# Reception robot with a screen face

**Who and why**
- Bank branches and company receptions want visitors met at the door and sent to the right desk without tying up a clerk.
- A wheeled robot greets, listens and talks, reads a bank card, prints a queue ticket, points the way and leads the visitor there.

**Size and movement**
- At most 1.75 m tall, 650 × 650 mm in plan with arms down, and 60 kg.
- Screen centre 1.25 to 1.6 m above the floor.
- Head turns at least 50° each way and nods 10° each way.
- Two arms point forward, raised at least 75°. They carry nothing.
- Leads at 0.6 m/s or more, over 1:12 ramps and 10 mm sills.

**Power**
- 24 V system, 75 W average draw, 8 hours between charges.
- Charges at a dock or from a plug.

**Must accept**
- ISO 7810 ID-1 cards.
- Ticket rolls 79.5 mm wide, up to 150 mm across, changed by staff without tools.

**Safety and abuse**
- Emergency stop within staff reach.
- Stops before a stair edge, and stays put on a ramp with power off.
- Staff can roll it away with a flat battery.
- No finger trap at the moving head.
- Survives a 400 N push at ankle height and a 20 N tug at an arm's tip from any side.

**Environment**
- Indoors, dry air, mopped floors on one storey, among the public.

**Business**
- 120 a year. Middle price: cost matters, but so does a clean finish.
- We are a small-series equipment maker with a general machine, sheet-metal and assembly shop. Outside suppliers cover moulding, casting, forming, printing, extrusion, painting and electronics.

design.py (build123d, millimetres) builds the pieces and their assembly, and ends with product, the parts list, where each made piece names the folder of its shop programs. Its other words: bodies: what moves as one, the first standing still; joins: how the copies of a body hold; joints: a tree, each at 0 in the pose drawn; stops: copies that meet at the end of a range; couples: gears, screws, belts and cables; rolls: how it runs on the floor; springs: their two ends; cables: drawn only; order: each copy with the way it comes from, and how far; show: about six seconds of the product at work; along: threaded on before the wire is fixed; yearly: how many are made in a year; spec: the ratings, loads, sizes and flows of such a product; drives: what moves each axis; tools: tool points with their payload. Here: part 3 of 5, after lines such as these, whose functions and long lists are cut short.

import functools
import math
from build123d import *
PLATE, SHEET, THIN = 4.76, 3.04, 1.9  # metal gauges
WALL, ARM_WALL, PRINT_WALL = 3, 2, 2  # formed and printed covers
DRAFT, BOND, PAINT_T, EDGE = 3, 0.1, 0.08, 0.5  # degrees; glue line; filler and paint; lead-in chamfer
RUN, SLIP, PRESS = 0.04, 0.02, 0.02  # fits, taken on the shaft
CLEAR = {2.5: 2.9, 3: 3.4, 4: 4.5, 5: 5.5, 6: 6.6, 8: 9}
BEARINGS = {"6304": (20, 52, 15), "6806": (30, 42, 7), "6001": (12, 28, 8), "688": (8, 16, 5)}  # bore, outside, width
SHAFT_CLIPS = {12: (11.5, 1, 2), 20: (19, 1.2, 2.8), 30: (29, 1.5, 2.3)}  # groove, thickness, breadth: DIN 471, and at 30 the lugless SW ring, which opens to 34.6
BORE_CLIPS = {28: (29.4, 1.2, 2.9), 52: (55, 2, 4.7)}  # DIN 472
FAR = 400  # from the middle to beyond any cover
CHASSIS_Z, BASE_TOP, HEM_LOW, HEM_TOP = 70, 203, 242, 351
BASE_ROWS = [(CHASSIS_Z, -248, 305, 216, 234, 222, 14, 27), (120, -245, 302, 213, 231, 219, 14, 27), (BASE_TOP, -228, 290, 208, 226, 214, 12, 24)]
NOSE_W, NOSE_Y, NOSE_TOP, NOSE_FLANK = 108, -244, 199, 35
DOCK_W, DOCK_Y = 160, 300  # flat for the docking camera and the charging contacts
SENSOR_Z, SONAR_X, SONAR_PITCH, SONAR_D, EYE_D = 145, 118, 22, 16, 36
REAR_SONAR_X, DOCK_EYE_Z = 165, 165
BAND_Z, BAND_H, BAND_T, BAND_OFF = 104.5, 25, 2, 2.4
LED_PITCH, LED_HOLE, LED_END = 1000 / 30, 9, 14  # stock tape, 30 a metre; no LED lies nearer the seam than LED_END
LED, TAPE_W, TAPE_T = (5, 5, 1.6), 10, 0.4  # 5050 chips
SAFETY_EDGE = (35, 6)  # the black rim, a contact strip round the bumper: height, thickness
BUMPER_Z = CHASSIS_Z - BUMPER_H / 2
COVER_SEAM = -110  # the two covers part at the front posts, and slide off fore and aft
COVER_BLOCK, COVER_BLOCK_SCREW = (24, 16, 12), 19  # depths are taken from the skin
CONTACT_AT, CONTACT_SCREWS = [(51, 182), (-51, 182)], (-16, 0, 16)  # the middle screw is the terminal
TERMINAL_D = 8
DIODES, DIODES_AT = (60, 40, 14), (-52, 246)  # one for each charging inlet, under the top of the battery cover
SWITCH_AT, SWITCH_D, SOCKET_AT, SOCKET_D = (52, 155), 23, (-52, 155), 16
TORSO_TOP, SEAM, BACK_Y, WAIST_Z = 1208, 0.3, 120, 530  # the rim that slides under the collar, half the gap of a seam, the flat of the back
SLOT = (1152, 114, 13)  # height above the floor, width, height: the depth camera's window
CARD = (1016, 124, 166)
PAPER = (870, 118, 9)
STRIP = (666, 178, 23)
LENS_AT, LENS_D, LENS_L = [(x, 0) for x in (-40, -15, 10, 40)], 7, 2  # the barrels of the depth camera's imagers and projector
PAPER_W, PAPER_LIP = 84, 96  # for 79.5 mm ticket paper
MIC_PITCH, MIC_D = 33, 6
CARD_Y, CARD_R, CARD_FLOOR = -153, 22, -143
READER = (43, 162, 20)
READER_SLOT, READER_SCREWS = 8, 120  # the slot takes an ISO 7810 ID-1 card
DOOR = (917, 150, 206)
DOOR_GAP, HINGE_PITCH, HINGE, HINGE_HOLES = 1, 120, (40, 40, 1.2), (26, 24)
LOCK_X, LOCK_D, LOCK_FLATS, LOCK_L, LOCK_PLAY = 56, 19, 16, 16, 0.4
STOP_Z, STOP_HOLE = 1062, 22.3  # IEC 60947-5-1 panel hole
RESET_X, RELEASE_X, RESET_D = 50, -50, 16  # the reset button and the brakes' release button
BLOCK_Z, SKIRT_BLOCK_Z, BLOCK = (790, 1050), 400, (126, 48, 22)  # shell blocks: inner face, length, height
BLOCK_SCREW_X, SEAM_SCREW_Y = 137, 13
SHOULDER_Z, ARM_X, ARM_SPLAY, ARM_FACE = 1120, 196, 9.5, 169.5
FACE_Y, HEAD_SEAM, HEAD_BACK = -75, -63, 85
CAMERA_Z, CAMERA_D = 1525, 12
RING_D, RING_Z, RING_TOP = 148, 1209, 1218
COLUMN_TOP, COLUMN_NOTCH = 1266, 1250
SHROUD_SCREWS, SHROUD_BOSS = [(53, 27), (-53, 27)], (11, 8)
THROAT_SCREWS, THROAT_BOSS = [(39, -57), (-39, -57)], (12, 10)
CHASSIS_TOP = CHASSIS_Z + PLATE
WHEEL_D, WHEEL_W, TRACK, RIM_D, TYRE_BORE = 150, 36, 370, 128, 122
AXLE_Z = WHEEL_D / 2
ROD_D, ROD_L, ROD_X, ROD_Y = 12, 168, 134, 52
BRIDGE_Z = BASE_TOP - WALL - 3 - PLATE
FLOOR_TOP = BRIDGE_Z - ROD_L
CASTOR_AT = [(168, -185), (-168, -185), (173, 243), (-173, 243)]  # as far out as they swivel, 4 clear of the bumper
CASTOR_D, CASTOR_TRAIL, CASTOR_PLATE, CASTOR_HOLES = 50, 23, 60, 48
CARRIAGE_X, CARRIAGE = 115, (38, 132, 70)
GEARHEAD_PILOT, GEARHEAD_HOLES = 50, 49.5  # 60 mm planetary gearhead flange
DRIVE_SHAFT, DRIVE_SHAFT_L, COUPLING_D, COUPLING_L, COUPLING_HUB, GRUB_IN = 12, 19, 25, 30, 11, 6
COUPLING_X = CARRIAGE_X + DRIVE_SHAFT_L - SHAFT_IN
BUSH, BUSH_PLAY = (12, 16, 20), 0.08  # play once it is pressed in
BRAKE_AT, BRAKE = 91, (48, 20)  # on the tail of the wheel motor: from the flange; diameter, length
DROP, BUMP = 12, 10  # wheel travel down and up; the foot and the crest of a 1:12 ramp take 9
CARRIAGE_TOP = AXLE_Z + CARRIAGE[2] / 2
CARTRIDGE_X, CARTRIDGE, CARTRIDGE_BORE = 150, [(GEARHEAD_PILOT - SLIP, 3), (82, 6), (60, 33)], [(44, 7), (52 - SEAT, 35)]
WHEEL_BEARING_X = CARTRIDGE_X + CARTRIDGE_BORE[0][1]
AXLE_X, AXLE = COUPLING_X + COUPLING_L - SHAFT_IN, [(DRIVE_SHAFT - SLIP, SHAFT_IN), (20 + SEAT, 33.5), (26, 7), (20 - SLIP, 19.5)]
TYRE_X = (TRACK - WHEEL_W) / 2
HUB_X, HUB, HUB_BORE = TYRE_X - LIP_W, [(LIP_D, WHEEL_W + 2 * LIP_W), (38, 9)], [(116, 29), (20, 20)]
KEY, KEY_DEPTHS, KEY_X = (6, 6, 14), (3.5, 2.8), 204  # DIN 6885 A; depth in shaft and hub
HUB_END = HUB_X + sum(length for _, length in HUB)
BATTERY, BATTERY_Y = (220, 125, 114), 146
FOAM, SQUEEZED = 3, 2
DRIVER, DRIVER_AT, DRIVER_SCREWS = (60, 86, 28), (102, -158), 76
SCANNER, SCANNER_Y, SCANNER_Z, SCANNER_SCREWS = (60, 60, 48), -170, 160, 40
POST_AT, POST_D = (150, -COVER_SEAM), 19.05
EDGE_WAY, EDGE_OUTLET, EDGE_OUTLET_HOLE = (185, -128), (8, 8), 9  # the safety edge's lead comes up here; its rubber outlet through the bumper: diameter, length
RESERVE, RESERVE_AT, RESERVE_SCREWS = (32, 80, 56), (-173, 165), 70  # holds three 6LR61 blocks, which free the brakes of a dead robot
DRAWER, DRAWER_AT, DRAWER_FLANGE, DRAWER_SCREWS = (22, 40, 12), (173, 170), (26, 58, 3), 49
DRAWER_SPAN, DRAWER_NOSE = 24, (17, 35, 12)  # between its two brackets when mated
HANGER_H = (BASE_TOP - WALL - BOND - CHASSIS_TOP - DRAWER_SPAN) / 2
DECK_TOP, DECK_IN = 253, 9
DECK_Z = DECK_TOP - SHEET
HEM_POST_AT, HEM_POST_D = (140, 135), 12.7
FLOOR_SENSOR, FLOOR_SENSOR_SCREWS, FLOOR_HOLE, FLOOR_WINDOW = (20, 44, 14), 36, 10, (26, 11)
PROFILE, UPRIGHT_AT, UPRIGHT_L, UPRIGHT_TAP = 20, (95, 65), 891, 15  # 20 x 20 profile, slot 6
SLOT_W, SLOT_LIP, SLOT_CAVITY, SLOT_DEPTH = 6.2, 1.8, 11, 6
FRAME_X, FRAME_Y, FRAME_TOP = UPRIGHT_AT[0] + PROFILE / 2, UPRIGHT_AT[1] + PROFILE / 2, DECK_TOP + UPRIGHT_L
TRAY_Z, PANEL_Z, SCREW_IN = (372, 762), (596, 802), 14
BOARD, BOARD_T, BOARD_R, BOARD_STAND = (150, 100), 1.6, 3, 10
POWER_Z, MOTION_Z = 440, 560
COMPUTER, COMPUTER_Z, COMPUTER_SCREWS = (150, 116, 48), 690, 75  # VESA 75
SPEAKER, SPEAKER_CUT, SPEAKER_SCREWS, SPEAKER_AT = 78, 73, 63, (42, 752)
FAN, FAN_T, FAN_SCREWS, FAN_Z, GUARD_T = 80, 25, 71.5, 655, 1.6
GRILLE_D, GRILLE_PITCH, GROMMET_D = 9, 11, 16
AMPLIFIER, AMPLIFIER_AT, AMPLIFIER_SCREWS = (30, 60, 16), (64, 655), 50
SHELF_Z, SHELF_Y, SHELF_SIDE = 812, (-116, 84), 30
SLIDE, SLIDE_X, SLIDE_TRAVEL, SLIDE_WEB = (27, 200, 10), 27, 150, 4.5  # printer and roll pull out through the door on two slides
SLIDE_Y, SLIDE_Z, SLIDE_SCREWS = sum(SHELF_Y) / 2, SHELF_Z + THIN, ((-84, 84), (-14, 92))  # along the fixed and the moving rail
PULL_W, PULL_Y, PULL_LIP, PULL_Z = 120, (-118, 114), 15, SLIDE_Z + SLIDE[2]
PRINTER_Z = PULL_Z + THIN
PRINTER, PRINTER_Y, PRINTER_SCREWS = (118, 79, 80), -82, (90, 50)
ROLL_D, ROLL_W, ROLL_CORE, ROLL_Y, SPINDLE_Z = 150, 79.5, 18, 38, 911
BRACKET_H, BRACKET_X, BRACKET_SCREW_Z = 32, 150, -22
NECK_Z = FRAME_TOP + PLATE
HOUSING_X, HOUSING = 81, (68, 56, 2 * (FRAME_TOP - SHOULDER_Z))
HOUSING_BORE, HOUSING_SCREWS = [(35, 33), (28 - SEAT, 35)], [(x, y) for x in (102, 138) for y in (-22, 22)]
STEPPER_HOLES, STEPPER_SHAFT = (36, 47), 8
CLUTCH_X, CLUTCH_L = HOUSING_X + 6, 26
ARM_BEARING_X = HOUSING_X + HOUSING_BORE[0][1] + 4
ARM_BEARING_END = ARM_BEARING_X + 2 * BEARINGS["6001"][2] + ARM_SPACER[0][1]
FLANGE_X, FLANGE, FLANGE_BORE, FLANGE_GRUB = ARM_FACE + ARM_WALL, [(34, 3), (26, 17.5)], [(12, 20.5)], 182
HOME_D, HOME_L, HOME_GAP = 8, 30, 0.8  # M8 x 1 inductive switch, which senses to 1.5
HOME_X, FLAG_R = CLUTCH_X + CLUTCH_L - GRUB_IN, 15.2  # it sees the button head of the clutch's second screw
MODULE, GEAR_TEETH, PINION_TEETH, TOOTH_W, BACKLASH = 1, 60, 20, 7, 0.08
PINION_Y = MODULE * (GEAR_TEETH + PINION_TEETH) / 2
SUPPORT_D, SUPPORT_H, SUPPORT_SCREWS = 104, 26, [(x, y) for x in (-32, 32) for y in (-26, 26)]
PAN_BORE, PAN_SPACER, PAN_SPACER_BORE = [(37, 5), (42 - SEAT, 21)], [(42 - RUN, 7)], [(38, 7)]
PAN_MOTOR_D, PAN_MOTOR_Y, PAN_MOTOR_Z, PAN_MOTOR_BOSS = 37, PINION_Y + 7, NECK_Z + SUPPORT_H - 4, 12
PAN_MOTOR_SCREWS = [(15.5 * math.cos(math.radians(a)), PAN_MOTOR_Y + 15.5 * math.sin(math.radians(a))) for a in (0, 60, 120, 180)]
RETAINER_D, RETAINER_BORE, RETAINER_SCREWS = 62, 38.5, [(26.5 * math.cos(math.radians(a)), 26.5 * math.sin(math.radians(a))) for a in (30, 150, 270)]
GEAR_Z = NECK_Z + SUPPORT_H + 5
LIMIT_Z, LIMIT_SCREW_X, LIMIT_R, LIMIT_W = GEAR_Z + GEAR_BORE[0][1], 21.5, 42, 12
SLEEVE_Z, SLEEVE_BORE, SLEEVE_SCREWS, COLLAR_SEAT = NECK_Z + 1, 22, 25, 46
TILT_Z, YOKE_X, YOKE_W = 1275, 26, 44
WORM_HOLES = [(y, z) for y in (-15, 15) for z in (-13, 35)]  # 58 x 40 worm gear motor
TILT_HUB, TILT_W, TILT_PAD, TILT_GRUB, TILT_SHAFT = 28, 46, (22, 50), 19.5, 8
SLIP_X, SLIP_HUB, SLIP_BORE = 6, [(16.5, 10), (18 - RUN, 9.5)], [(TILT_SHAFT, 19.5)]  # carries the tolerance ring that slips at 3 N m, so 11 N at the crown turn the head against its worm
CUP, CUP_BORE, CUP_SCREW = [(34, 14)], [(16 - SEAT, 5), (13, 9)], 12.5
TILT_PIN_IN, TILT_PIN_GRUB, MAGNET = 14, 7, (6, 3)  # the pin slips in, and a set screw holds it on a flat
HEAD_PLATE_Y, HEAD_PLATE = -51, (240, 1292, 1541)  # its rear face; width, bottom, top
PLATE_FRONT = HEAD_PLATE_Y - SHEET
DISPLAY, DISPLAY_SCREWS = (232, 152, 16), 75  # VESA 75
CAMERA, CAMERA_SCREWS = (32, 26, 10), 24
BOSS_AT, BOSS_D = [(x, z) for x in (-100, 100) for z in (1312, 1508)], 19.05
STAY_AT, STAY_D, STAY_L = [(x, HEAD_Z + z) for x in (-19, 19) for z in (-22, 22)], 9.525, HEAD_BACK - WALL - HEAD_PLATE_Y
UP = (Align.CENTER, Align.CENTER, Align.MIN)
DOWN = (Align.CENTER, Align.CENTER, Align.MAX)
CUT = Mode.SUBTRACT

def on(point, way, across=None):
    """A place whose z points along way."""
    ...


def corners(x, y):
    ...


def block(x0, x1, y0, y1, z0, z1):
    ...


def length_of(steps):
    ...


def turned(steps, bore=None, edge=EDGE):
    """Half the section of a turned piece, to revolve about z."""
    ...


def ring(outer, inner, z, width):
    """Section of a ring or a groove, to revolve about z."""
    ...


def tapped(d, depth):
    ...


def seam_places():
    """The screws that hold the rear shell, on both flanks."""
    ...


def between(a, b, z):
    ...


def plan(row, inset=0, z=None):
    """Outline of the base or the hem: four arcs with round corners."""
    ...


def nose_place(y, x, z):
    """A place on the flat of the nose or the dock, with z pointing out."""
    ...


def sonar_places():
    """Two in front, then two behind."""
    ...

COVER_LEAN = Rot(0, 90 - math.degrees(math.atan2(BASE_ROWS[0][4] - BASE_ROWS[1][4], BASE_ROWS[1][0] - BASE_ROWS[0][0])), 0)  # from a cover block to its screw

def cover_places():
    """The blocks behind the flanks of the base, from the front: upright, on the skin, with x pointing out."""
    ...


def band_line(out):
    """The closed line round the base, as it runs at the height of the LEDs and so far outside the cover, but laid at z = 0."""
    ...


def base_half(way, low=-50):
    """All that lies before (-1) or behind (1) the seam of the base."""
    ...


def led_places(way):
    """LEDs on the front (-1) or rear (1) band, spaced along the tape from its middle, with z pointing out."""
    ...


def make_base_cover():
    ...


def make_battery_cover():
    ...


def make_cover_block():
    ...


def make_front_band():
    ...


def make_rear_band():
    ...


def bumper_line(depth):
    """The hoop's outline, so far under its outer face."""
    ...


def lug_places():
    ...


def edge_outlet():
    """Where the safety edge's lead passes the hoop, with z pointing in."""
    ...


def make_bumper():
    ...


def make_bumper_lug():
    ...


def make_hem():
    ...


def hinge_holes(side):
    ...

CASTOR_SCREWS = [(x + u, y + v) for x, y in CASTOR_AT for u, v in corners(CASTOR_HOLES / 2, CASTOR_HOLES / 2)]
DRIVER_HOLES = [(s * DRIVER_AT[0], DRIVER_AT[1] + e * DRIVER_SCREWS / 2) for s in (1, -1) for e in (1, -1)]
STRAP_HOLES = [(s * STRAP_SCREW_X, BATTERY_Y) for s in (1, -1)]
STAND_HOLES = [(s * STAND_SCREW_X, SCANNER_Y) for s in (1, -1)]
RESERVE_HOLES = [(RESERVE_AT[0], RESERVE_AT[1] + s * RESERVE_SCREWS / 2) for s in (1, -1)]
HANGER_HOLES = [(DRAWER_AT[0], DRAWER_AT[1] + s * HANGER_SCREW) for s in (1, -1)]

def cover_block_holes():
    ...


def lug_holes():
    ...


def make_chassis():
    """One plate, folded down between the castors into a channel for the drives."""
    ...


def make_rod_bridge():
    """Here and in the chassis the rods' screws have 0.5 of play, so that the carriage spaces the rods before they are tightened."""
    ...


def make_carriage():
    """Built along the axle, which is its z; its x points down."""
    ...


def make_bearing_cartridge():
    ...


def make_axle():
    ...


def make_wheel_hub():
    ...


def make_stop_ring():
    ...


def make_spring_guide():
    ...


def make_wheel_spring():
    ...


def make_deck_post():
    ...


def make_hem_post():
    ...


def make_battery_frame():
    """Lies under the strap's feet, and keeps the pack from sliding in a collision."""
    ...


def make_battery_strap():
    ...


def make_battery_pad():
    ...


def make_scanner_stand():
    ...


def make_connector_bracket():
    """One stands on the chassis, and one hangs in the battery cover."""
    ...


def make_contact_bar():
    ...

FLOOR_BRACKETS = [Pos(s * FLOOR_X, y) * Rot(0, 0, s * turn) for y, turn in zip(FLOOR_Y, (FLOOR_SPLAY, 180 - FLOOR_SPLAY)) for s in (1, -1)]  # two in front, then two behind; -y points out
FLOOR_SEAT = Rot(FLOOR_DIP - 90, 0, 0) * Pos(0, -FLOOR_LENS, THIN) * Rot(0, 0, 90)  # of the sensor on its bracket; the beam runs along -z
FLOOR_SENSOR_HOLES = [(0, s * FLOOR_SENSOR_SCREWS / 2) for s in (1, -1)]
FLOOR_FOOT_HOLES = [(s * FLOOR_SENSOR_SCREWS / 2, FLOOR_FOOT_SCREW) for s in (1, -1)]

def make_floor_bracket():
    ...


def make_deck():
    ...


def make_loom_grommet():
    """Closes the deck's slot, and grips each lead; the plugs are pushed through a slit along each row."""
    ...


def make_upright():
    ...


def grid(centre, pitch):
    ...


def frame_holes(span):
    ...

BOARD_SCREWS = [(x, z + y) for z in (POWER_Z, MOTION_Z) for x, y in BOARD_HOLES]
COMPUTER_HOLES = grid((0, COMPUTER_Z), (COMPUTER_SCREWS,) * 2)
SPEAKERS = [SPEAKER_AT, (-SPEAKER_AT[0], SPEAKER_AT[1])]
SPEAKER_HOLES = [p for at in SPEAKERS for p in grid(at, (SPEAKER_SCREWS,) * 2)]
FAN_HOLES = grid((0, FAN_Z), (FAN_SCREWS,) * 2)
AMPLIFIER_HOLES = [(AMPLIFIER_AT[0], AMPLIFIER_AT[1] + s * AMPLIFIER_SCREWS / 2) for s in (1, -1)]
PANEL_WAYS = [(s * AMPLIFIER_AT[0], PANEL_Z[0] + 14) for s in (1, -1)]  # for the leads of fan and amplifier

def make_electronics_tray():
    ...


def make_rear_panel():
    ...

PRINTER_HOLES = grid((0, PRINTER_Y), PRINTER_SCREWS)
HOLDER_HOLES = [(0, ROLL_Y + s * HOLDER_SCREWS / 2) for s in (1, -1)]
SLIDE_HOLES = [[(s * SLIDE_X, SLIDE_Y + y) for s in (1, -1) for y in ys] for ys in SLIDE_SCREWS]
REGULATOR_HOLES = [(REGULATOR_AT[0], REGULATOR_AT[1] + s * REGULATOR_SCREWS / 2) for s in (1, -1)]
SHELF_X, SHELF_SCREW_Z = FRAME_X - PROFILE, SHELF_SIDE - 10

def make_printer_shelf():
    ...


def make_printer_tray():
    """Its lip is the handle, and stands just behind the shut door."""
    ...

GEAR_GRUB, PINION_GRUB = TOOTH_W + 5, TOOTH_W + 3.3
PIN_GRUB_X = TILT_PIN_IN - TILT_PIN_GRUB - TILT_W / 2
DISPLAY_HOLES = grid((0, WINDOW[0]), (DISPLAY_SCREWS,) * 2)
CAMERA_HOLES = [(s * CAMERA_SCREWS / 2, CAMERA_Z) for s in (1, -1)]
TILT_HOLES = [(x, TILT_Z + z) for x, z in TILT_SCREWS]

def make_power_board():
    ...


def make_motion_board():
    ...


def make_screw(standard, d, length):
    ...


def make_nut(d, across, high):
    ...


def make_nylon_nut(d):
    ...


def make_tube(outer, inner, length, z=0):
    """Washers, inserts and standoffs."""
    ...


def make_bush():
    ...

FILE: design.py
def make_pin(d, length, edge=0.4):
    with BuildPart() as pin:
        revolve(turned([(d, length)], edge=edge), Axis.Z)
    return pin.part


def make_bearing_ring(size, outer):
    bore, outside, width = BEARINGS[size]
    race = bore + 0.32 * (outside - bore)
    with BuildPart() as part:
        revolve(turned([(outside if outer else race, width)], [(race + 0.6 if outer else bore, width)], 0.3), Axis.Z)
    return part.part


def make_circlip(d, inside=False, eyes=True):
    groove, t, breadth = (BORE_CLIPS if inside else SHAFT_CLIPS)[d]
    way = -1 if inside else 1
    with BuildPart() as clip:
        with BuildSketch():
            Circle(groove / 2 + (0 if inside else breadth))
            Circle(groove / 2 - (breadth if inside else 0), mode=CUT)
            with Locations((0, -groove / 2)):
                Rectangle(0.2 * d, 3 * breadth, mode=CUT)
            if eyes:
                with Locations((0, -(groove + way * breadth) / 2 * 0.96)), GridLocations(0.28 * d + 0.3 * breadth, 0, 2, 1):
                    Circle(0.18 * breadth, mode=CUT)
        extrude(amount=t)
    return clip.part


def make_motor_shaft(d, length, flat_length, flat_depth=1):
    with BuildPart() as shaft:
        with Locations((0, 0, -6)):
            add(make_pin(d, length + 6))
        add(block(d / 2 - flat_depth, d, -d, d, length - flat_length, length), mode=CUT)
    return shaft.part


def stack(*stages):
    """A motor's round stages, as (diameter, from, to) along z."""
    return [Solid.make_cylinder(d / 2, abs(z1 - z0), Plane.XY.offset(min(z0, z1))) for d, z0, z1 in stages]


def make_wheel_motor():
    with BuildPart() as motor:
        with BuildSketch():
            RectangleRounded(60, 60, 4)
            with GridLocations(GEARHEAD_HOLES, GEARHEAD_HOLES, 2, 2):
                Circle(2.5, mode=CUT)
        extrude(amount=-8)
        add(stack((GEARHEAD_PILOT - SLIP, 0, 3), (56, -8, -46), (52, -46, -48), (57, -48, -80), (44, -80, -BRAKE_AT)))  # pilot, gearhead, motor, encoder
        add(block(-36, -26, -9, 9, -76, -60))  # plug
        Cylinder(DRIVE_SHAFT / 2 + 0.1, 12.2, mode=CUT)
    return motor.part


def make_wheel_brake():
    with BuildPart() as brake:
        revolve(turned([BRAKE]), Axis.Z)
        add(block(-BRAKE[0] / 2 - 5, 0, -5, 5, 5, BRAKE[1] - 5))  # plug
    return brake.part


def make_coupling(length, bore, thread, grooves):
    with BuildPart() as coupling:
        revolve(turned([(COUPLING_D, length)], [(bore, length)]), Axis.Z)
        for z in grooves:
            revolve(ring(COUPLING_D, COUPLING_D - 2, z - 0.5, 1), Axis.Z, mode=CUT)
        with Locations([on((0, 0, z), (1, 0, 0)) for z in (GRUB_IN, length - GRUB_IN)]):
            Cylinder(thread / 2, COUPLING_D, align=UP, mode=CUT)
    return coupling.part


def make_tyre():
    with BuildPart() as tyre:
        revolve(ring(WHEEL_D, TYRE_BORE, 0, WHEEL_W), Axis.Z)
        fillet(tyre.edges().filter_by(GeomType.CIRCLE).group_by(SortBy.RADIUS)[-1], 6)
    return tyre.part


def make_key():
    with BuildPart() as key:
        with BuildSketch():
            SlotOverall(KEY[2], KEY[0])
        extrude(amount=KEY[1])
    return key.part


def make_guide_rod():
    with BuildPart() as rod:
        revolve(turned([(ROD_D, ROD_L)]), Axis.Z)
        with Locations(Pos(0, 0, ROD_L), Rot(180, 0, 0)):
            add(tapped(5, 14), mode=CUT)
    return rod.part


CASTOR_AXLE = on((0, CASTOR_TRAIL, CASTOR_D / 2 - CHASSIS_Z), (1, 0, 0))


def make_castor_plate():
    with BuildPart() as plate:
        with BuildSketch():
            RectangleRounded(CASTOR_PLATE, CASTOR_PLATE, 5)
            with GridLocations(CASTOR_HOLES, CASTOR_HOLES, 2, 2):
                Circle(3.1, mode=CUT)
        extrude(amount=-2)
        add(stack((36, -2, -5.6), (8, -5.6, -12.2), (12, -12.2, -14)))  # upper race and king pin
    return plate.part


def make_castor_fork():
    with BuildPart() as fork:
        with BuildSketch(Plane.YZ):
            Polygon((-20, -10), (20, -10), (CASTOR_TRAIL + 8, -43), (CASTOR_TRAIL + 6, -52), (CASTOR_TRAIL - 6, -52), (-20, -18), align=None)
        extrude(amount=14.5, both=True)
        add(block(-12.5, 12.5, -40, 40, -60, -12), mode=CUT)
        add(stack((40, -10, -5.8)))  # lower race
        Cylinder(4.1, 30, mode=CUT)
        with Locations(CASTOR_AXLE):
            Cylinder(3, 29)
            with Locations((0, 0, 14.5), (0, 0, -18.4)):
                Cylinder(5, 3.9, align=UP)
    return fork.part


def make_castor_wheel():
    with BuildPart() as wheel:
        Cylinder(CASTOR_D / 2, 20)
        fillet(wheel.edges().filter_by(GeomType.CIRCLE), 3)
        with Locations((0, 0, 10), (0, 0, -10)):
            Cylinder(0.36 * CASTOR_D, 10, mode=CUT)
        Cylinder(7.4, 24.6)
        Hole(3.1)
    return wheel.part


def case(size, radius, holes=(), d=0, depth=0):
    """A bought unit's box on z = 0, with tapped holes in its underside."""
    with BuildPart() as box:
        with BuildSketch():
            RectangleRounded(*size[:2], radius)
        extrude(amount=size[2])
        if holes:
            with Locations(holes):
                Cylinder(d / 2, depth, align=UP, mode=CUT)
    return box.part


def make_battery():
    with BuildPart() as pack:
        add(case(BATTERY, 5))
        with Locations([(BATTERY[0] / 2, 42, z) for z in (64, 96)]):
            Box(12, 18, 16)  # charge and output plugs
    return pack.part


def eared(size, pitch, d):
    """A module with a flat ear at each end."""
    with BuildPart() as module:
        add(case((*size[:2], 2), 2))
        add(case((size[0], pitch - 12, size[2]), 2))
        with GridLocations(0, pitch, 1, 2):
            Hole(CLEAR[d] / 2)
    return module.part


def make_wheel_driver():
    with BuildPart() as driver:
        add(eared(DRIVER, DRIVER_SCREWS, 4))
        with Locations((0, 0, DRIVER[2])), GridLocations(18, 0, 3, 1):
            Box(12, 30, 6, align=UP)  # plugs: supply, command, motor
    return driver.part


def make_floor_sensor():
    with BuildPart() as sensor:
        add(eared(FLOOR_SENSOR, FLOOR_SENSOR_SCREWS, 3))
        Cylinder(FLOOR_HOLE / 2 - 1, PLATE, align=DOWN)  # lens
    return sensor.part

def make_safety_edge():
    high, thick = SAFETY_EDGE
    with BuildPart() as strip:
        extrude(bumper_line(-thick), high / 2, both=True)
        extrude(bumper_line(0), high, both=True, mode=CUT)
        add(block(0, FAR, COVER_SEAM - SEAM, COVER_SEAM + SEAM, -high, high), mode=CUT)  # its ends butt under the covers' seam
        with Locations(edge_outlet()):
            add(stack((EDGE_OUTLET[0], -1, EDGE_OUTLET[1])))
    return strip.part


def make_drawer_half(plug):
    """z = 0 is the face that lies on its bracket; the body floats 2 mm in the flange, and its chamfers centre it."""
    wide, long, deep = DRAWER_NOSE
    reach = DRAWER_SPAN - DRAWER_FLANGE[2] - 2
    with BuildPart() as half:
        add(case(DRAWER_FLANGE, 3, [(0, s * DRAWER_SCREWS / 2) for s in (1, -1)], CLEAR[3], DRAWER_FLANGE[2]))
        with BuildSketch():
            RectangleRounded(*DRAWER[:2], 2)
        extrude(amount=-DRAWER[2])
        with BuildSketch():
            RectangleRounded(wide - 0.4, long - 0.4, 3) if plug else RectangleRounded(*DRAWER[:2], 2)
        extrude(amount=DRAWER_SPAN - reach + deep - 0.5 if plug else reach)
        if plug:
            chamfer(half.edges().group_by(Axis.Z)[-1], 2)
        else:
            with BuildSketch(Plane.XY.offset(reach)):
                RectangleRounded(wide, long, 3)
            extrude(amount=-deep, mode=CUT)
            chamfer(half.faces().sort_by(Axis.Z)[-1].inner_wires()[0].edges(), 1.5)
    return half.part


def make_scanner():
    with BuildPart() as scanner:
        add(case(SCANNER, 5, grid((0, 0), (SCANNER_SCREWS,) * 2), 3, 6))
        with Locations((0, 0, SCANNER[2])):
            Cone(28, 25, 30, align=UP)  # the turning mirror's hood
        fillet(scanner.edges().group_by(Axis.Z)[-1], 3)
    return scanner.part


def make_scanner_lamp():
    return case((28, 11, 1.5), 2)


def make_sonar():
    with BuildPart() as sonar:
        with Locations((0, 0, -WALL - 0.3 - 11)):
            add(case((2 * SONAR_PITCH + 4, SONAR_D + 6, 11), 3))
        with GridLocations(SONAR_PITCH, 0, 2, 1):
            add(stack((SONAR_D, -WALL - 0.3, 0.5)))
            Cylinder(SONAR_D / 2 - 1.5, 2, mode=CUT)
    return sonar.part


def make_base_camera():
    with BuildPart() as camera:
        with Locations((0, 0, -WALL - BOND - 18)):
            add(case((EYE_D + 10, EYE_D + 6, 18), 6))
        add(stack((EYE_D, -WALL - BOND, 1.5)))
        Cylinder(EYE_D / 2 - 4, 4, mode=CUT)
        add(stack((14, -2, -0.5)))
    return camera.part


def make_main_switch():
    with BuildPart() as switch:
        add(stack((SWITCH_D + 3, 0, 2), (SWITCH_D - 0.2, -18, 0)))
        with Locations(Pos(0, 0, 2.5) * Rot(10, 0, 0)):
            Cylinder(9, 4)
        with BuildSketch(Plane.XZ):  # snap barbs
            for s in (1, -1):
                Polygon(*[(s * x, z) for x, z in ((10, -WALL - 0.05), (SWITCH_D / 2 + 0.5, -WALL - 0.05), (10, -12))][::s], align=None)
        extrude(amount=2, both=True)
        with Locations((0, 0, -18)), GridLocations(10, 8, 2, 2):
            Box(0.8, 4.8, 7, align=DOWN)
    return switch.part


def make_charge_socket():
    with BuildPart() as socket:
        add(stack((19, 0, 2), (SOCKET_D, -12, 7), (11, -12, -16)))
        with Locations((0, 0, 7)):
            Cylinder(6.3, 8, align=DOWN, mode=CUT)
        with GridLocations(5, 0, 2, 1):
            add(stack((2, -1, 5), (2.5, -16, -20)))
    return socket.part


def cover_skin(out):
    """The base cover's slope behind the band, grown by out."""
    low, knee, _ = BASE_ROWS
    return Solid.make_loft([plan(between(low, knee, BAND_Z + z), -out, z).outer_wire() for z in (-BAND_H, BAND_H)])


def tape_run(way, width, short):
    """A level slice of the front (-1) or rear (1) half, which ends short of the seam."""
    return block(-FAR, FAR, *sorted((COVER_SEAM + way * short, way * FAR)), -width / 2, width / 2)


def make_led_tape(way):
    with BuildPart() as tape:
        add(cover_skin(BOND + TAPE_T) & tape_run(way, TAPE_W, LED_END / 2))
        with Locations([at * Pos(0, 0, -0.2) for at in led_places(way)]):
            Box(*LED[:2], LED[2] + 0.2, align=UP)
        add(cover_skin(BOND), mode=CUT)
    return tape.part


def make_band_adhesive(way):
    """A frame round the LED tape, which holds the band to the cover."""
    with BuildPart() as frame:
        extrude(band_line(BAND_OFF), BAND_H / 2 - 0.5, both=True)
        add(base_half(way), mode=Mode.INTERSECT)
        add([cover_skin(0), tape_run(way, TAPE_W + 2, LED_END / 2 - 1)], mode=CUT)
    return frame.part


def make_slot_nut():
    """z = 0 is the profile's face; the slot runs along y."""
    half = [(2.9, -0.6), (2.9, -SLOT_LIP), (5.1, -SLOT_LIP), (5.1, -3), (3.1, -5)]
    with BuildPart() as nut:
        with BuildSketch(Plane.XZ):
            Polygon(*half[::-1], *[(-x, z) for x, z in half], align=None)
        extrude(amount=9, both=True)
        with Locations((0, 6, 1.5 - SLOT_DEPTH)):
            Sphere(1.5)  # sprung ball, which keeps it where it is put
        Hole(2, 10)
    return nut.part


def make_computer():
    with BuildPart() as computer:
        add(case(COMPUTER, 5, grid((0, 0), (COMPUTER_SCREWS,) * 2), 4, 7))
        with Locations((0, 0, COMPUTER[2])), GridLocations(9, 0, 15, 1):
            Box(5, COMPUTER[1], 20, mode=CUT)  # cooling fins
    return computer.part


def make_speaker():
    with BuildPart() as speaker:
        add(case((SPEAKER, SPEAKER, 1.5), 10, grid((0, 0), (SPEAKER_SCREWS,) * 2), 4, 2))
        Cone(22, SPEAKER_CUT / 2 - 0.5, 20, align=DOWN)
        add(stack((50, -20, -34)))
        with Locations((0, 0, 1.5)):
            Cone(11, 33, 14, align=DOWN, mode=CUT)
        add(block(-8, 8, -33, -24, -15, -12))  # terminals
    return speaker.part


def make_fan():
    with BuildPart() as fan:
        add(case((FAN, FAN, FAN_T), 4, grid((0, 0), (FAN_SCREWS,) * 2), CLEAR[4], FAN_T))
        Hole(FAN / 2 - 2)
        add(stack((32, 0, FAN_T - 2)))
        with PolarLocations(27, 4, 45):
            Box(26, 3, 2, align=UP)  # struts
        with PolarLocations(25.5, 7), Locations(Pos(0, 0, 13) * Rot(40, 0, 0)):
            Box(21, 20, 1)  # blades
    return fan.part


def make_fan_guard():
    with BuildPart() as guard:
        with BuildSketch():
            for r in range(FAN // 2 - 2, 0, -7):
                Circle(r + GUARD_T / 2)
                Circle(r - GUARD_T / 2, mode=CUT)
            with PolarLocations(0, 2, 45, 180):
                Rectangle(FAN_SCREWS * math.sqrt(2), 2 * GUARD_T)
            with GridLocations(FAN_SCREWS, FAN_SCREWS, 2, 2):
                Circle(4)
                Circle(CLEAR[4] / 2, mode=CUT)
        extrude(amount=GUARD_T)
    return guard.part


def make_grommet(panel, lips):
    """With a lip on both faces of the panel, or on one to be pushed in."""
    with BuildPart() as grommet:
        add(stack((GROMMET_D + 0.4, 0, panel), (GROMMET_D + 4, -1.5, 0), *[(GROMMET_D + 4, panel, panel + 1.5)] * (lips - 1)))
        Hole(GROMMET_D / 2 - 2, 10)
    return grommet.part


def make_printer():
    with BuildPart() as printer:
        add(case(PRINTER, 3, grid((0, 0), PRINTER_SCREWS), 4, 7))
        with Locations((0, 0, PAPER[0] + 1.5 - PRINTER_Z)):
            Box(PAPER_W, PRINTER[1], 3, mode=CUT)  # the paper's way past head and cutter
    return printer.part


def make_slide_rail(moving):
    wide, long, high = SLIDE
    inner = wide - 8
    with BuildPart() as rail:
        if moving:
            add(block(0.1 - inner / 2, inner / 2 - 0.1, -long / 2, long / 2, SLIDE_WEB + 0.2, high))
        else:
            Box(wide, long, high - 1, align=UP)
            add(block(-inner / 2, inner / 2, -long, long, SLIDE_WEB, high), mode=CUT)
        with Locations([(0, y) for y in SLIDE_SCREWS[moving]]):
            Hole(2, high)
    return rail.part


def make_depth_camera():
    with BuildPart() as camera:
        with Locations((0, 0, -12)):
            add(case((SLOT[1] + 6, SLOT[2] + 7, 12), 9))
        with Locations(LENS_AT):
            Cylinder(LENS_D / 2, LENS_L, align=UP)
    return camera.part


def make_microphone_array():
    with BuildPart() as array:
        with Locations((0, 0, -5)):
            add(case((3 * MIC_PITCH + 22, STRIP[2] - 8, 5), 3))
        with GridLocations(MIC_PITCH, 0, 4, 1):
            Cylinder(MIC_D / 2, 6, align=UP)
    return array.part


def make_card_reader():
    with BuildPart() as reader:
        add(case(READER, 3, [(0, s * READER_SCREWS / 2) for s in (1, -1)], 3, 6))
        chamfer(reader.edges().group_by(Axis.Z)[-1], 2)
        with Locations((READER_SLOT, 0, 6)):
            Box(2, READER[1], READER[2], align=UP, mode=CUT)
            with GridLocations(0, READER[1], 1, 2):
                Box(6, 6, READER[2], rotation=(0, 0, 45), align=UP, mode=CUT)  # lead-ins for the card
    return reader.part


KNUCKLE = 2.6


def make_hinge_leaf(side):
    """The pin is the y axis; the leaf of side -1 carries it."""
    long, wide, t = HINGE
    with BuildPart() as leaf:
        add(block(*sorted((side * (KNUCKLE + 0.2), side * wide / 2)), -long / 2, long / 2, -KNUCKLE, t - KNUCKLE))
        for y0, y1 in [(-6.9, 6.9)] if side > 0 else [(-long / 2, -7), (7, long / 2)]:
            add(Solid.make_cylinder(KNUCKLE, y1 - y0, Plane((0, y0, 0), z_dir=(0, 1, 0))))
            add(block(*sorted((0, side * 4)), y0, y1, -KNUCKLE, t - KNUCKLE))
        Cylinder(1.4 + 0.05 * (side > 0), long, rotation=(90, 0, 0), mode=CUT if side > 0 else Mode.ADD)
        with Locations([(side * HINGE_HOLES[0] / 2, s * HINGE_HOLES[1] / 2) for s in (1, -1)]):
            Hole(CLEAR[3] / 2, 10)
    return leaf.part


def make_lock_body():
    with BuildPart() as body:
        add(stack((LOCK_D, -LOCK_L, 0)))
        Box(LOCK_D + 1, LOCK_FLATS, LOCK_L, align=DOWN, mode=Mode.INTERSECT)
        add(stack((LOCK_D + 4, 0, 2.5)))
        chamfer(body.edges().group_by(Axis.Z)[-1], 1.5)
        Hole(6.05, 30)
        with Locations((0, 0, 1)):
            Cylinder(7.1, 3, align=UP, mode=CUT)
    return body.part


def make_lock_plug():
    with BuildPart() as plug:
        add(stack((14, 1.05, 2.5), (12, -LOCK_L - 0.2, 1.05)))
        add(block(-3.5, 3.5, -3.5, 3.5, -LOCK_L - 2.2, -LOCK_L))
        add(block(-0.8, 0.8, -4, 4, -8, 3), mode=CUT)  # keyway
    return plug.part


def make_lock_cam():
    with BuildPart() as cam:
        with BuildSketch(Plane.XY.offset(-LOCK_L - 0.2)):
            with Locations((13.5, 0)):
                SlotOverall(43, 16)
            Rectangle(7, 7, mode=CUT)
        extrude(amount=-2)
    return cam.part


def make_stop_body():
    with BuildPart() as body:
        add(stack((29.5, 0, 11), (22, -13, 0)))
        with Locations((0, 0, 11)):
            Cylinder(9.2, 12, mode=CUT)
    return body.part


def make_stop_head():
    with BuildPart() as head:
        add(stack((40, 20, 39)))
        fillet(head.edges().group_by(Axis.Z)[-1], 9)
        add(stack((18, 10, 20)))
    return head.part


def make_stop_nut():
    with BuildPart() as nut:
        with Locations((0, 0, -2)):  # as sold for a 2 mm panel
            Cylinder(14.5, 6, align=DOWN)
            with PolarLocations(14.5, 12):
                Cylinder(1.45, 6, align=DOWN, mode=CUT)
            Cylinder(11, 6, align=DOWN, mode=CUT)
    return nut.part


def make_stop_contacts():
    with BuildPart() as contacts:
        add(block(-14.7, 14.7, -14.7, 14.7, -19, -13))
        with Locations((0, 0, -19)), GridLocations(10, 0, 2, 1):
            Box(9.7, 38, 28, align=DOWN)
    return contacts.part


def make_reset_button():
    with BuildPart() as button:
        add(stack((RESET_D + 2, 0, 1.5), (RESET_D - 4, 1.5, 3), (RESET_D, -14, 0), (RESET_D - 2, -28, -14)))
        with Locations((0, 0, -28)), GridLocations(6, 0, 2, 1):
            Box(0.5, 2.8, 6, align=DOWN)  # tags
    return button.part


def make_shoulder_motor():
    with BuildPart() as motor:
        with BuildSketch(Plane.XY.offset(-33)):  # NEMA 17 stepper
            RegularPolygon(21, 4, major_radius=False, rotation=45)
            Circle(26.5, mode=Mode.INTERSECT)
        extrude(amount=-34)
        add(stack((HOUSING_BORE[0][0] - SLIP, 0, 2), (42, -6, -33)))  # pilot and gearhead
        with Locations((0, 0, -6)):
            add(case((46, HOUSING[1], 6), 3, grid((0, 0), STEPPER_HOLES), CLEAR[3], 6))
        add(block(21, 27, -8, 8, -65, -56))  # plug
        Cylinder(STEPPER_SHAFT / 2 + 0.1, 12.2, mode=CUT)
    return motor.part


def make_pan_motor():
    with BuildPart() as motor:
        with Locations((0, PAN_MOTOR_Y - PINION_Y)):
            add(stack((PAN_MOTOR_D, 0, -26.5), (34.5, -26.5, -57.3), (31, -57.3, -70.3)))  # gearbox, motor, encoder
        add(stack((PAN_MOTOR_BOSS, 0, 6)))
        with Locations([(x, y - PINION_Y) for x, y in PAN_MOTOR_SCREWS]):
            Cylinder(1.5, 5, align=DOWN, mode=CUT)
        Cylinder(3.1, 12.2, mode=CUT)
    return motor.part


def make_tilt_motor():
    """Its y points up, along the motor."""
    with BuildPart() as motor:
        with Locations((0, 11, -33)):
            add(case((40, 58, 33), 4))
        add(Solid.make_cylinder(15.75, 52, Plane((0, 40, -16.5), z_dir=(0, 1, 0))))
        with Locations((0, 95, -16.5)), GridLocations(20, 0, 2, 1):
            Box(0.5, 8, 3)  # tags
        add(stack((13, 0, 1)))
        with Locations(WORM_HOLES):
            Cylinder(2, 6, align=DOWN, mode=CUT)
        Cylinder(TILT_SHAFT / 2 + 0.1, 12.2, mode=CUT)
    return motor.part


def make_tilt_encoder():
    with BuildPart() as encoder:
        add(case((2 * CUP_SCREW + 8, 20, 1.6), 3, [(s * CUP_SCREW, 0) for s in (1, -1)], CLEAR[3], 2))
        Box(5, 4, 1.8, align=DOWN)  # sensor chip
        add(block(-5, 5, -8, -2, 1.6, 7))  # plug
    return encoder.part


def make_display():
    holes = grid((0, 0), (DISPLAY_SCREWS,) * 2)
    with BuildPart() as display:
        with Locations((0, 0, 3)):
            add(case((*DISPLAY[:2], DISPLAY[2] - 3), 3))
        with Locations(holes):
            Cylinder(6, 3, align=UP)
            Cylinder(2, 8, align=UP, mode=CUT)
        add([block(-88, -72, y - 5, y + 5, -4, 3) for y in (-30, -10)])  # plugs: video, supply
    return display.part


def make_face_camera():
    with BuildPart() as camera:
        add(case(CAMERA, 2, [(s * CAMERA_SCREWS / 2, 0) for s in (1, -1)], 2.5, 6))
        add(stack((CAMERA_D - 0.6, CAMERA[2], PLATE_FRONT - FACE_Y - 0.8)))
    return camera.part


# ================================================================ Places
def facing_front(y, x=0, z=0):
    return on((x, y, z), (0, -1, 0), (1, 0, 0))


def facing_back(y, x=0, z=0):
    return on((x, y, z), (0, 1, 0), (-1, 0, 0))


def from_above(points, z):
    return [Pos(x, y, z) for x, y in points]


def from_below(points, z):
    return [on((x, y, z), (0, 0, -1)) for x, y in points]


def from_front(points, y):
    return [facing_front(y, x, z) for x, z in points]


def from_behind(points, y):
    return [facing_back(y, x, z) for x, z in points]


SIDES = [Location(), Rot(0, 0, 180)]  # the robot's left (+x), then its right
FLIP, HALF_TURN, RADIAL = Rot(180, 0, 0), Rot(0, 0, 180), Rot(0, 90, 0)


def at_axle(*xs, then=Location()):
    return [side * Pos(x, 0, AXLE_Z) * RADIAL * then for side in SIDES for x in xs]


def at_shoulder(*xs, then=Location()):
    return [side * Pos(x, 0, SHOULDER_Z) * RADIAL * then for side in SIDES for x in xs]


def at_rods(*zs):
    return [side * Pos(ROD_X, y, z) for side in SIDES for y in (ROD_Y, -ROD_Y) for z in zs]


def each(places, spots):
    return [at * spot for at in places for spot in spots]


CASTORS = from_above(CASTOR_AT, CHASSIS_Z)
CONTACTS = [nose_place(DOCK_Y, *at) for at in CONTACT_AT]
SOCKET = nose_place(DOCK_Y, *SOCKET_AT)
SWITCH, DOCK_EYE = nose_place(DOCK_Y, *SWITCH_AT), nose_place(DOCK_Y, 0, DOCK_EYE_Z)
HANGERS = [Pos(*DRAWER_AT, CHASSIS_TOP), Pos(*DRAWER_AT, BASE_TOP - WALL - BOND) * FLIP]
DRAWERS = each(HANGERS, [Pos(0, 0, HANGER_H)])
SLIDES = [Pos(s * SLIDE_X, SLIDE_Y, SLIDE_Z) for s in (1, -1)]
RESET, RELEASE = (facing_back(BACK_Y, x, STOP_Z) for x in (RESET_X, RELEASE_X))
FLOOR_FEET = each([Pos(0, 0, DECK_TOP)], FLOOR_BRACKETS)
FLOOR_SENSORS = each(FLOOR_FEET, [FLOOR_SEAT])
DIODES_Z = BASE_TOP - WALL - BOND - DIODES[2]
BRACKETS = [side * Pos(0, 0, z) for z in BLOCK_Z for side in SIDES]
SLOTS = (from_front(frame_holes(TRAY_Z), -FRAME_Y) + from_behind(frame_holes(PANEL_Z), FRAME_Y)
         + [on((x, y, SHELF_Z + SHELF_SCREW_Z), (-x, 0, 0), (0, 1, 0)) for x, y in corners(SHELF_X, UPRIGHT_AT[1])]
         + each(BRACKETS, [on((FRAME_X, s * UPRIGHT_AT[1], BRACKET_SCREW_Z), (1, 0, 0), (0, 1, 0)) for s in (1, -1)]))
BOARD_Y = BOARD_STAND - FRAME_Y - THIN
HINGE_X, HINGE_Y = -DOOR[1] / 2, BACK_Y + KNUCKLE
HINGES = [facing_back(HINGE_Y, HINGE_X, DOOR[0] + s * HINGE_PITCH / 2) * HALF_TURN for s in (1, -1)]
LOCK, STOP = facing_back(BACK_Y, LOCK_X, DOOR[0]) * HALF_TURN, facing_back(BACK_Y, 0, STOP_Z)
SPINDLE_PLACE = Pos(0, ROLL_Y, SPINDLE_Z) * RADIAL
PINION_TURN = Rot(0, 0, 90 + 180 / PINION_TEETH)
PINION_PLACE = Pos(0, PINION_Y, GEAR_Z) * PINION_TURN
PAN_BEARING_Z = [NECK_Z + PAN_BORE[0][1] + k * (BEARINGS["6806"][2] + length_of(PAN_SPACER)) for k in (0, 1)]
CHEEK_X = YOKE_X + SHEET
TILT_PLACE = on((0, 0, TILT_Z), (1, 0, 0), (0, 1, 0))
WORM = on((CHEEK_X, 0, TILT_Z), (-1, 0, 0), (0, -1, 0))
CUP_PLACE = on((-CHEEK_X, 0, TILT_Z), (-1, 0, 0), (0, 1, 0))
PIN_PLACE = on((TILT_PIN_IN - TILT_W / 2, 0, TILT_Z), (-1, 0, 0), (0, 1, 0))
SLIP_PLACE = TILT_PLACE * Pos(0, 0, SLIP_X)
WHEEL_BEARINGS = at_axle(WHEEL_BEARING_X, WHEEL_BEARING_X + BEARINGS["6304"][2])
ARM_BEARINGS = at_shoulder(ARM_BEARING_X, ARM_BEARING_END - BEARINGS["6001"][2])
HOMES = at_shoulder(HOME_X, then=RADIAL * Pos(0, 0, FLAG_R + HOME_GAP)) + [on((0, -LIMIT_R, LIMIT_Z - HOME_GAP), (0, 0, -1))]
HOME_NUTS = at_shoulder(HOME_X, then=RADIAL * Pos(0, 0, HOUSING[2] / 2)) + [Pos(0, -LIMIT_R, NECK_Z + SUPPORT_H)]
COVER_FIXINGS = each(cover_places(), [COVER_LEAN])
INSERTS = (from_behind(BOSS_AT, PLATE_FRONT) + each(BRACKETS, from_below([(BLOCK_SCREW_X, 0)], 0)) + each(seam_places(), [Pos(0, 0, -WALL - 0.4)])
           + from_above(SHROUD_SCREWS, RING_TOP) + each(COVER_FIXINGS, [Pos(0, 0, -WALL - 0.2)]) + from_above(THROAT_SCREWS, COLUMN_TOP))

# Screws: standard, thread, length, places. Set screws, and those of wheels, castors, rods and motors, go in with thread glue.
SCREWS = {
    "Castor screw": ("ISO7380", 5, 8, from_below(CASTOR_SCREWS, CHASSIS_Z - 2)),
    "Rod screw": ("ISO7380", 5, 16, each(at_rods(FLOOR_TOP - PLATE), [FLIP]) + at_rods(BRIDGE_Z + PLATE)),
    "Cartridge screw": ("ISO4762", 5, 50, each(at_axle(CARTRIDGE_X + length_of(CARTRIDGE[:2])), from_above(grid((0, 0), (GEARHEAD_HOLES,) * 2), 0))),
    "Coupling set screw": ("ISO4026", 5, 8, at_axle(COUPLING_X + GRUB_IN, COUPLING_X + COUPLING_L - GRUB_IN, then=HALF_TURN * RADIAL * Pos(0, 0, DRIVE_SHAFT / 2 - 1 + 8))),
    "Wheel screw": ("ISO7380", 8, 16, at_axle(HUB_END + 2)),
    "Hold-down screw": ("ISO7380", 4, 6, from_above(STAND_HOLES + HANGER_HOLES, CHASSIS_TOP + THIN)),
    "Connector screw": ("ISO7380", 3, 6, each(DRAWERS, from_above([(0, s * DRAWER_SCREWS / 2) for s in (1, -1)], DRAWER_FLANGE[2]))),
    "Floor sensor screw": ("ISO7380", 3, 6, each(FLOOR_SENSORS, from_above(FLOOR_SENSOR_HOLES, 2))),
    "Floor bracket screw": ("ISO7380", 3, 6, each(FLOOR_FEET, from_above(FLOOR_FOOT_HOLES, THIN))),
    "Reserve screw": ("ISO7380", 3, 6, from_above(RESERVE_HOLES, CHASSIS_TOP + 2)),
    "Strap screw": ("ISO7380", 5, 12, from_above(STRAP_HOLES, CHASSIS_TOP + PLATE + THIN)),
    "Driver screw": ("ISO7380", 4, 6, from_above(DRIVER_HOLES, CHASSIS_TOP + 2)),
    "Scanner screw": ("ISO7380", 3, 6, from_below(grid((0, SCANNER_Y), (SCANNER_SCREWS,) * 2), SCANNER_Z - THIN)),
    "Post screw": ("ISO7380", 6, 16, from_below(corners(*POST_AT), CHASSIS_Z) + from_above(corners(*POST_AT), DECK_TOP)),
    "Bumper screw": ("ISO7380", 5, 10, from_below(lug_holes(), CHASSIS_Z - PLATE)),
    "Cover screw": ("ISO7380", 4, 10, each(COVER_FIXINGS, [Pos(0, 0, PAINT_T)])),
    "Cover block screw": ("ISO7380", 4, 16, from_above(cover_block_holes(), CHASSIS_TOP + COVER_BLOCK[2])),
    "Contact screw": ("ISO7380", 4, 8, each(CONTACTS, from_below([(x, 0) for x in CONTACT_SCREWS], -WALL))),
    "Upright screw": ("ISO7380", 5, 16, from_below(corners(*UPRIGHT_AT), DECK_Z) + from_above(corners(*UPRIGHT_AT), NECK_Z)),
    "Hem screw": ("ISO7380", 4, 12, from_below(corners(*HEM_POST_AT), DECK_Z) + from_above(corners(*HEM_POST_AT), HEM_TOP)),
    "Slot screw": ("ISO7380", 4, 10, each(SLOTS, [Pos(0, 0, THIN)])),
    "Board screw": ("ISO7380", 3, 6, from_behind(BOARD_SCREWS, BOARD_Y + BOARD_T)),
    "Computer screw": ("ISO7380", 4, 8, from_front(COMPUTER_HOLES, -FRAME_Y - THIN)),
    "Speaker screw": ("ISO7380", 3, 10, from_behind(SPEAKER_HOLES, FRAME_Y + THIN + 1.5) + from_behind(AMPLIFIER_HOLES, FRAME_Y + THIN + 2)),
    "Fan screw": ("ISO7380", 4, 35, from_behind(FAN_HOLES, FRAME_Y + THIN + FAN_T + GUARD_T)),
    "Printer screw": ("ISO7380", 4, 8, from_below(PRINTER_HOLES, PULL_Z)),
    "Slide screw": ("ISO7380", 4, 6, from_below(SLIDE_HOLES[0], SHELF_Z) + from_above(SLIDE_HOLES[1], PRINTER_Z)),
    "Holder screw": ("ISO7380", 4, 10, from_above(HOLDER_HOLES, PRINTER_Z + THIN)),
    "Regulator screw": ("ISO7380", 3, 10, from_below(REGULATOR_HOLES, SHELF_Z - 2)),
    "Block screw": ("ISO7380", 4, 8, each(BRACKETS, from_below([(BLOCK_SCREW_X, 0)], -THIN))),
    "Reader screw": ("ISO7380", 3, 6, from_behind([(0, CARD[0] + s * READER_SCREWS / 2) for s in (1, -1)], CARD_FLOOR + PRINT_WALL)),
    "Hinge screw": ("ISO7380", 3, 10, from_behind(hinge_holes(-1) + hinge_holes(1), BACK_Y + HINGE[2])),
    "Stepper screw": ("ISO4762", 3, 12, each(at_shoulder(HOUSING_X - 6), from_below(grid((0, 0), STEPPER_HOLES), 0))),
    "Clutch set screw": ("ISO4026", 4, 8, at_shoulder(CLUTCH_X + GRUB_IN, then=RADIAL * Pos(0, 0, STEPPER_SHAFT / 2 - 1 + 8))),
    "Flag screw": ("ISO7380", 4, 10, at_shoulder(HOME_X, then=RADIAL * Pos(0, 0, STEPPER_SHAFT / 2 - 1 + 10))),
    "Housing screw": ("ISO7380", 4, 12, each(SIDES, from_above(HOUSING_SCREWS, NECK_Z))),
    "Flange set screw": ("ISO4026", 5, 8, at_shoulder(FLANGE_GRUB, then=HALF_TURN * RADIAL * Pos(0, 0, 5 + 8))),
    "Support screw": ("ISO7380", 5, 12, from_below(SUPPORT_SCREWS, FRAME_TOP)),
    "Neck screw": ("ISO7380", 3, 8, from_above(PAN_MOTOR_SCREWS, NECK_Z + SUPPORT_H) + from_above(RETAINER_SCREWS, NECK_Z + SUPPORT_H + THIN) + from_above([(s * LIMIT_SCREW_X, 0) for s in (1, -1)], LIMIT_Z + THIN)),
    "Gear set screw": ("ISO4026", 4, 8, [on((0, -16 - 8, GEAR_Z + GEAR_GRUB), (0, -1, 0))]),
    "Pinion set screw": ("ISO4026", 3, 5, [PINION_PLACE * on((2.5 + 5, 0, PINION_GRUB), (1, 0, 0))]),
    "Yoke screw": ("ISO7380", 4, 10, from_above(grid((0, 0), (SLEEVE_SCREWS,) * 2), RING_TOP + SHEET)),
    "Shroud screw": ("ISO7380", 4, 8, from_above(SHROUD_SCREWS, RING_TOP + PRINT_WALL)),
    "Throat screw": ("ISO7380", 4, 8, from_above(THROAT_SCREWS, COLUMN_TOP + PRINT_WALL)),
    "Worm screw": ("ISO7380", 4, 8, each([WORM], from_above(WORM_HOLES, SHEET))),
    "Tilt set screw": ("ISO4026", 4, 5, [TILT_PLACE * on((TILT_SHAFT / 2 - 1 + 5, 0, TILT_GRUB), (1, 0, 0))]),
    "Pin set screw": ("ISO4026", 4, 10, [TILT_PLACE * on((TILT_SHAFT / 2 - 1 + 10, 0, PIN_GRUB_X), (1, 0, 0))]),
    "Encoder screw": ("ISO4762", 3, 20, each([CUP_PLACE], from_above([(s * CUP_SCREW, 0) for s in (1, -1)], length_of(CUP) + 1.6))),
    "Head screw": ("ISO7380", 4, 8, from_front(STAY_AT, PLATE_FRONT) + from_behind(DISPLAY_HOLES, HEAD_PLATE_Y) + from_front(TILT_HOLES, PLATE_FRONT) + from_behind(BOSS_AT, HEAD_PLATE_Y)),
    "Camera screw": ("ISO4762", 2.5, 6, from_behind(CAMERA_HOLES, HEAD_PLATE_Y)),
    "Skull screw": ("ISO7380", 4, 10, from_behind(STAY_AT, HEAD_BACK)),
}


def copies(places, piece):
    return [at * piece for at in places]


def screws(name):
    *size, places = SCREWS[name]
    return copies(places, make_screw(*size))

if __name__ == "__main__":
    assembly = Compound(children=[
        Location() * make_chassis(),  # Chassis-1
        *copies(CASTORS, make_castor_plate()),  # Castor plate
        *copies(CASTORS, make_castor_fork()),  # Castor fork
        *copies(each(CASTORS, [CASTOR_AXLE]), make_castor_wheel()),  # Castor wheel
        *copies(at_rods(FLOOR_TOP), make_guide_rod()),  # Guide rod
        *copies(at_rods(FLOOR_TOP), make_stop_ring()),  # Stop ring
        *copies(at_rods(CARRIAGE_TOP), make_wheel_spring()),  # Wheel spring
        *copies(at_rods(CARRIAGE_TOP + BUMP), make_spring_guide()),  # Spring guide
        *copies(each(SIDES, [Pos(ROD_X, 0, BRIDGE_Z)]), make_rod_bridge()),  # Rod bridge
        *copies(at_axle(CARRIAGE_X), make_carriage()),  # Carriage
        *copies(at_rods(CARRIAGE_TOP - CARRIAGE[2], CARRIAGE_TOP - BUSH[2]), make_bush()),  # Guide bush
        *copies(at_axle(CARRIAGE_X), make_wheel_motor()),  # Wheel motor
        *copies(at_axle(CARRIAGE_X - BRAKE_AT - BRAKE[1]), make_wheel_brake()),  # Wheel brake
        *copies(at_axle(CARRIAGE_X, then=HALF_TURN), make_motor_shaft(DRIVE_SHAFT, DRIVE_SHAFT_L, 13)),  # Wheel motor shaft
        *copies(at_axle(COUPLING_X, then=HALF_TURN), make_coupling(COUPLING_L, DRIVE_SHAFT, 5, (COUPLING_HUB, COUPLING_L - COUPLING_HUB))),  # Jaw coupling
        *copies(at_axle(CARTRIDGE_X), make_bearing_cartridge()),  # Bearing cartridge
        *copies(WHEEL_BEARINGS, make_bearing_ring("6304", True)),  # Wheel bearing outer
        *copies(WHEEL_BEARINGS, make_bearing_ring("6304", False)),  # Wheel bearing inner
        *copies(at_axle(WHEEL_BEARING_X + 2 * BEARINGS["6304"][2]), make_circlip(52, True)),  # Cartridge circlip
        *copies(at_axle(WHEEL_BEARING_X, then=FLIP), make_circlip(20)),  # Axle circlip
        *copies(at_axle(AXLE_X, then=HALF_TURN), make_axle()),  # Axle
        *copies(each(SIDES, [Pos(KEY_X, 0, AXLE_Z + AXLE[1][0] / 2 - KEY_DEPTHS[0])]), make_key()),  # Wheel key
        *copies(at_axle(HUB_X, then=HALF_TURN), make_wheel_hub()),  # Wheel hub
        *copies(at_axle(TYRE_X), make_tyre()),  # Tyre
        *copies(at_axle(HUB_END), make_tube(24, 8.4, 2)),  # Wheel washer
        Pos(0, BATTERY_Y, CHASSIS_TOP) * make_battery(),  # Battery-1
        Pos(0, BATTERY_Y, CHASSIS_TOP + BATTERY[2] + SQUEEZED - FOAM) * make_battery_pad(),  # Battery pad-1
        Pos(0, BATTERY_Y, CHASSIS_TOP) * make_battery_frame(),  # Battery frame-1
        Pos(0, BATTERY_Y, CHASSIS_TOP + PLATE) * make_battery_strap(),  # Battery strap-1
        *copies([Pos(s * DRIVER_AT[0], DRIVER_AT[1], CHASSIS_TOP) for s in (1, -1)], make_wheel_driver()),  # Wheel driver
        Pos(*RESERVE_AT, CHASSIS_TOP) * eared(RESERVE, RESERVE_SCREWS, 3),  # Reserve battery-1
        *copies(HANGERS, make_connector_bracket()),  # Connector bracket
        DRAWERS[0] * make_drawer_half(False),  # Cover socket-1
        DRAWERS[1] * make_drawer_half(True),  # Cover plug-1
        Pos(0, SCANNER_Y, CHASSIS_TOP) * make_scanner_stand(),  # Scanner stand-1
        Pos(0, SCANNER_Y, SCANNER_Z) * make_scanner(),  # Laser scanner-1
        facing_front(SCANNER_Y - SCANNER[1] / 2, 0, BASE_TOP + 7) * make_scanner_lamp(),  # Scanner lamp-1
        *copies(from_above(corners(*POST_AT), CHASSIS_TOP), make_deck_post()),  # Deck post
        Location() * make_base_cover(),  # Base cover-1
        Location() * make_battery_cover(),  # Battery cover-1
        *copies(cover_places(), make_cover_block()),  # Cover block
        *copies(sonar_places(), make_sonar()),  # Sonar
        nose_place(NOSE_Y, 0, SENSOR_Z) * make_base_camera(),  # Nose camera-1
        DOCK_EYE * make_base_camera(),  # Docking camera-1
        *copies(CONTACTS, make_contact_bar()),  # Contact bar
        *copies(CONTACTS, make_tube(TERMINAL_D, 4.3, WALL, -WALL)),  # Terminal spacer
        SWITCH * make_main_switch(),  # Main switch-1
        SOCKET * make_charge_socket(),  # Charge socket-1
        SOCKET * Pos(0, 0, -WALL - 3) * make_nut(SOCKET_D, 19, 3),  # Charge socket nut-1
        Pos(*DIODES_AT, DIODES_Z) * case(DIODES, 3),  # Charge diodes-1
        Pos(0, 0, BAND_Z) * make_front_band(),  # Front band-1
        Pos(0, 0, BAND_Z) * make_rear_band(),  # Rear band-1
        Pos(0, 0, BAND_Z) * make_led_tape(-1),  # Front LED tape-1
        Pos(0, 0, BAND_Z) * make_led_tape(1),  # Rear LED tape-1
        Pos(0, 0, BAND_Z) * make_band_adhesive(-1),  # Front band adhesive-1
        Pos(0, 0, BAND_Z) * make_band_adhesive(1),  # Rear band adhesive-1
        Pos(0, 0, BUMPER_Z) * make_bumper(),  # Bumper-1
        *copies(lug_places(), make_bumper_lug()),  # Bumper lug
        Pos(0, 0, BUMPER_Z) * make_safety_edge(),  # Safety edge-1
        Pos(0, 0, DECK_Z) * make_deck(),  # Deck-1
        Pos(0, 0, DECK_TOP) * make_loom_grommet(),  # Loom grommet-1
        *copies(FLOOR_FEET, make_floor_bracket()),  # Floor bracket
        *copies(FLOOR_SENSORS, make_floor_sensor()),  # Floor sensor
        *copies(from_above(corners(*HEM_POST_AT), DECK_TOP), make_hem_post()),  # Hem post
        Location() * make_hem(),  # Hem-1
        *copies(from_above(corners(*UPRIGHT_AT), DECK_TOP), make_upright()),  # Upright
        *copies(SLOTS, make_slot_nut()),  # Slot nut
        facing_front(-FRAME_Y) * make_electronics_tray(),  # Electronics tray-1
        *copies(from_behind(BOARD_SCREWS, -FRAME_Y - THIN), make_tube(4.2, 3, BOARD_STAND)),  # Board standoff
        facing_back(BOARD_Y, 0, POWER_Z) * make_power_board(),  # Power board-1
        facing_back(BOARD_Y, 0, MOTION_Z) * make_motion_board(),  # Motion board-1
        facing_back(-FRAME_Y, 0, COMPUTER_Z) * make_computer(),  # Computer-1
        facing_front(FRAME_Y + THIN) * make_rear_panel(),  # Rear panel-1
        *copies(from_behind(SPEAKERS, FRAME_Y + THIN), make_speaker()),  # Speaker
        facing_back(FRAME_Y + THIN, 0, FAN_Z) * make_fan(),  # Fan-1
        facing_back(FRAME_Y + THIN + FAN_T, 0, FAN_Z) * make_fan_guard(),  # Fan guard-1
        *copies(from_behind(PANEL_WAYS, FRAME_Y), make_grommet(THIN, 2)),  # Grommet
        facing_back(FRAME_Y + THIN, *AMPLIFIER_AT) * eared(AMPLIFIER, AMPLIFIER_SCREWS, 3),  # Amplifier-1
        *copies(from_front(SPEAKER_HOLES + AMPLIFIER_HOLES, FRAME_Y) + from_above(REGULATOR_HOLES, SHELF_Z + THIN), make_nylon_nut(3)),  # Module nut
        *copies(from_front(FAN_HOLES, FRAME_Y) + from_below(HOLDER_HOLES, PULL_Z), make_nylon_nut(4)),  # Panel nut
        Pos(0, 0, SHELF_Z) * make_printer_shelf(),  # Printer shelf-1
        *copies(SLIDES, make_slide_rail(False)),  # Slide fixed rail
        *copies(SLIDES, make_slide_rail(True)),  # Slide moving rail
        Pos(0, 0, PULL_Z) * make_printer_tray(),  # Printer tray-1
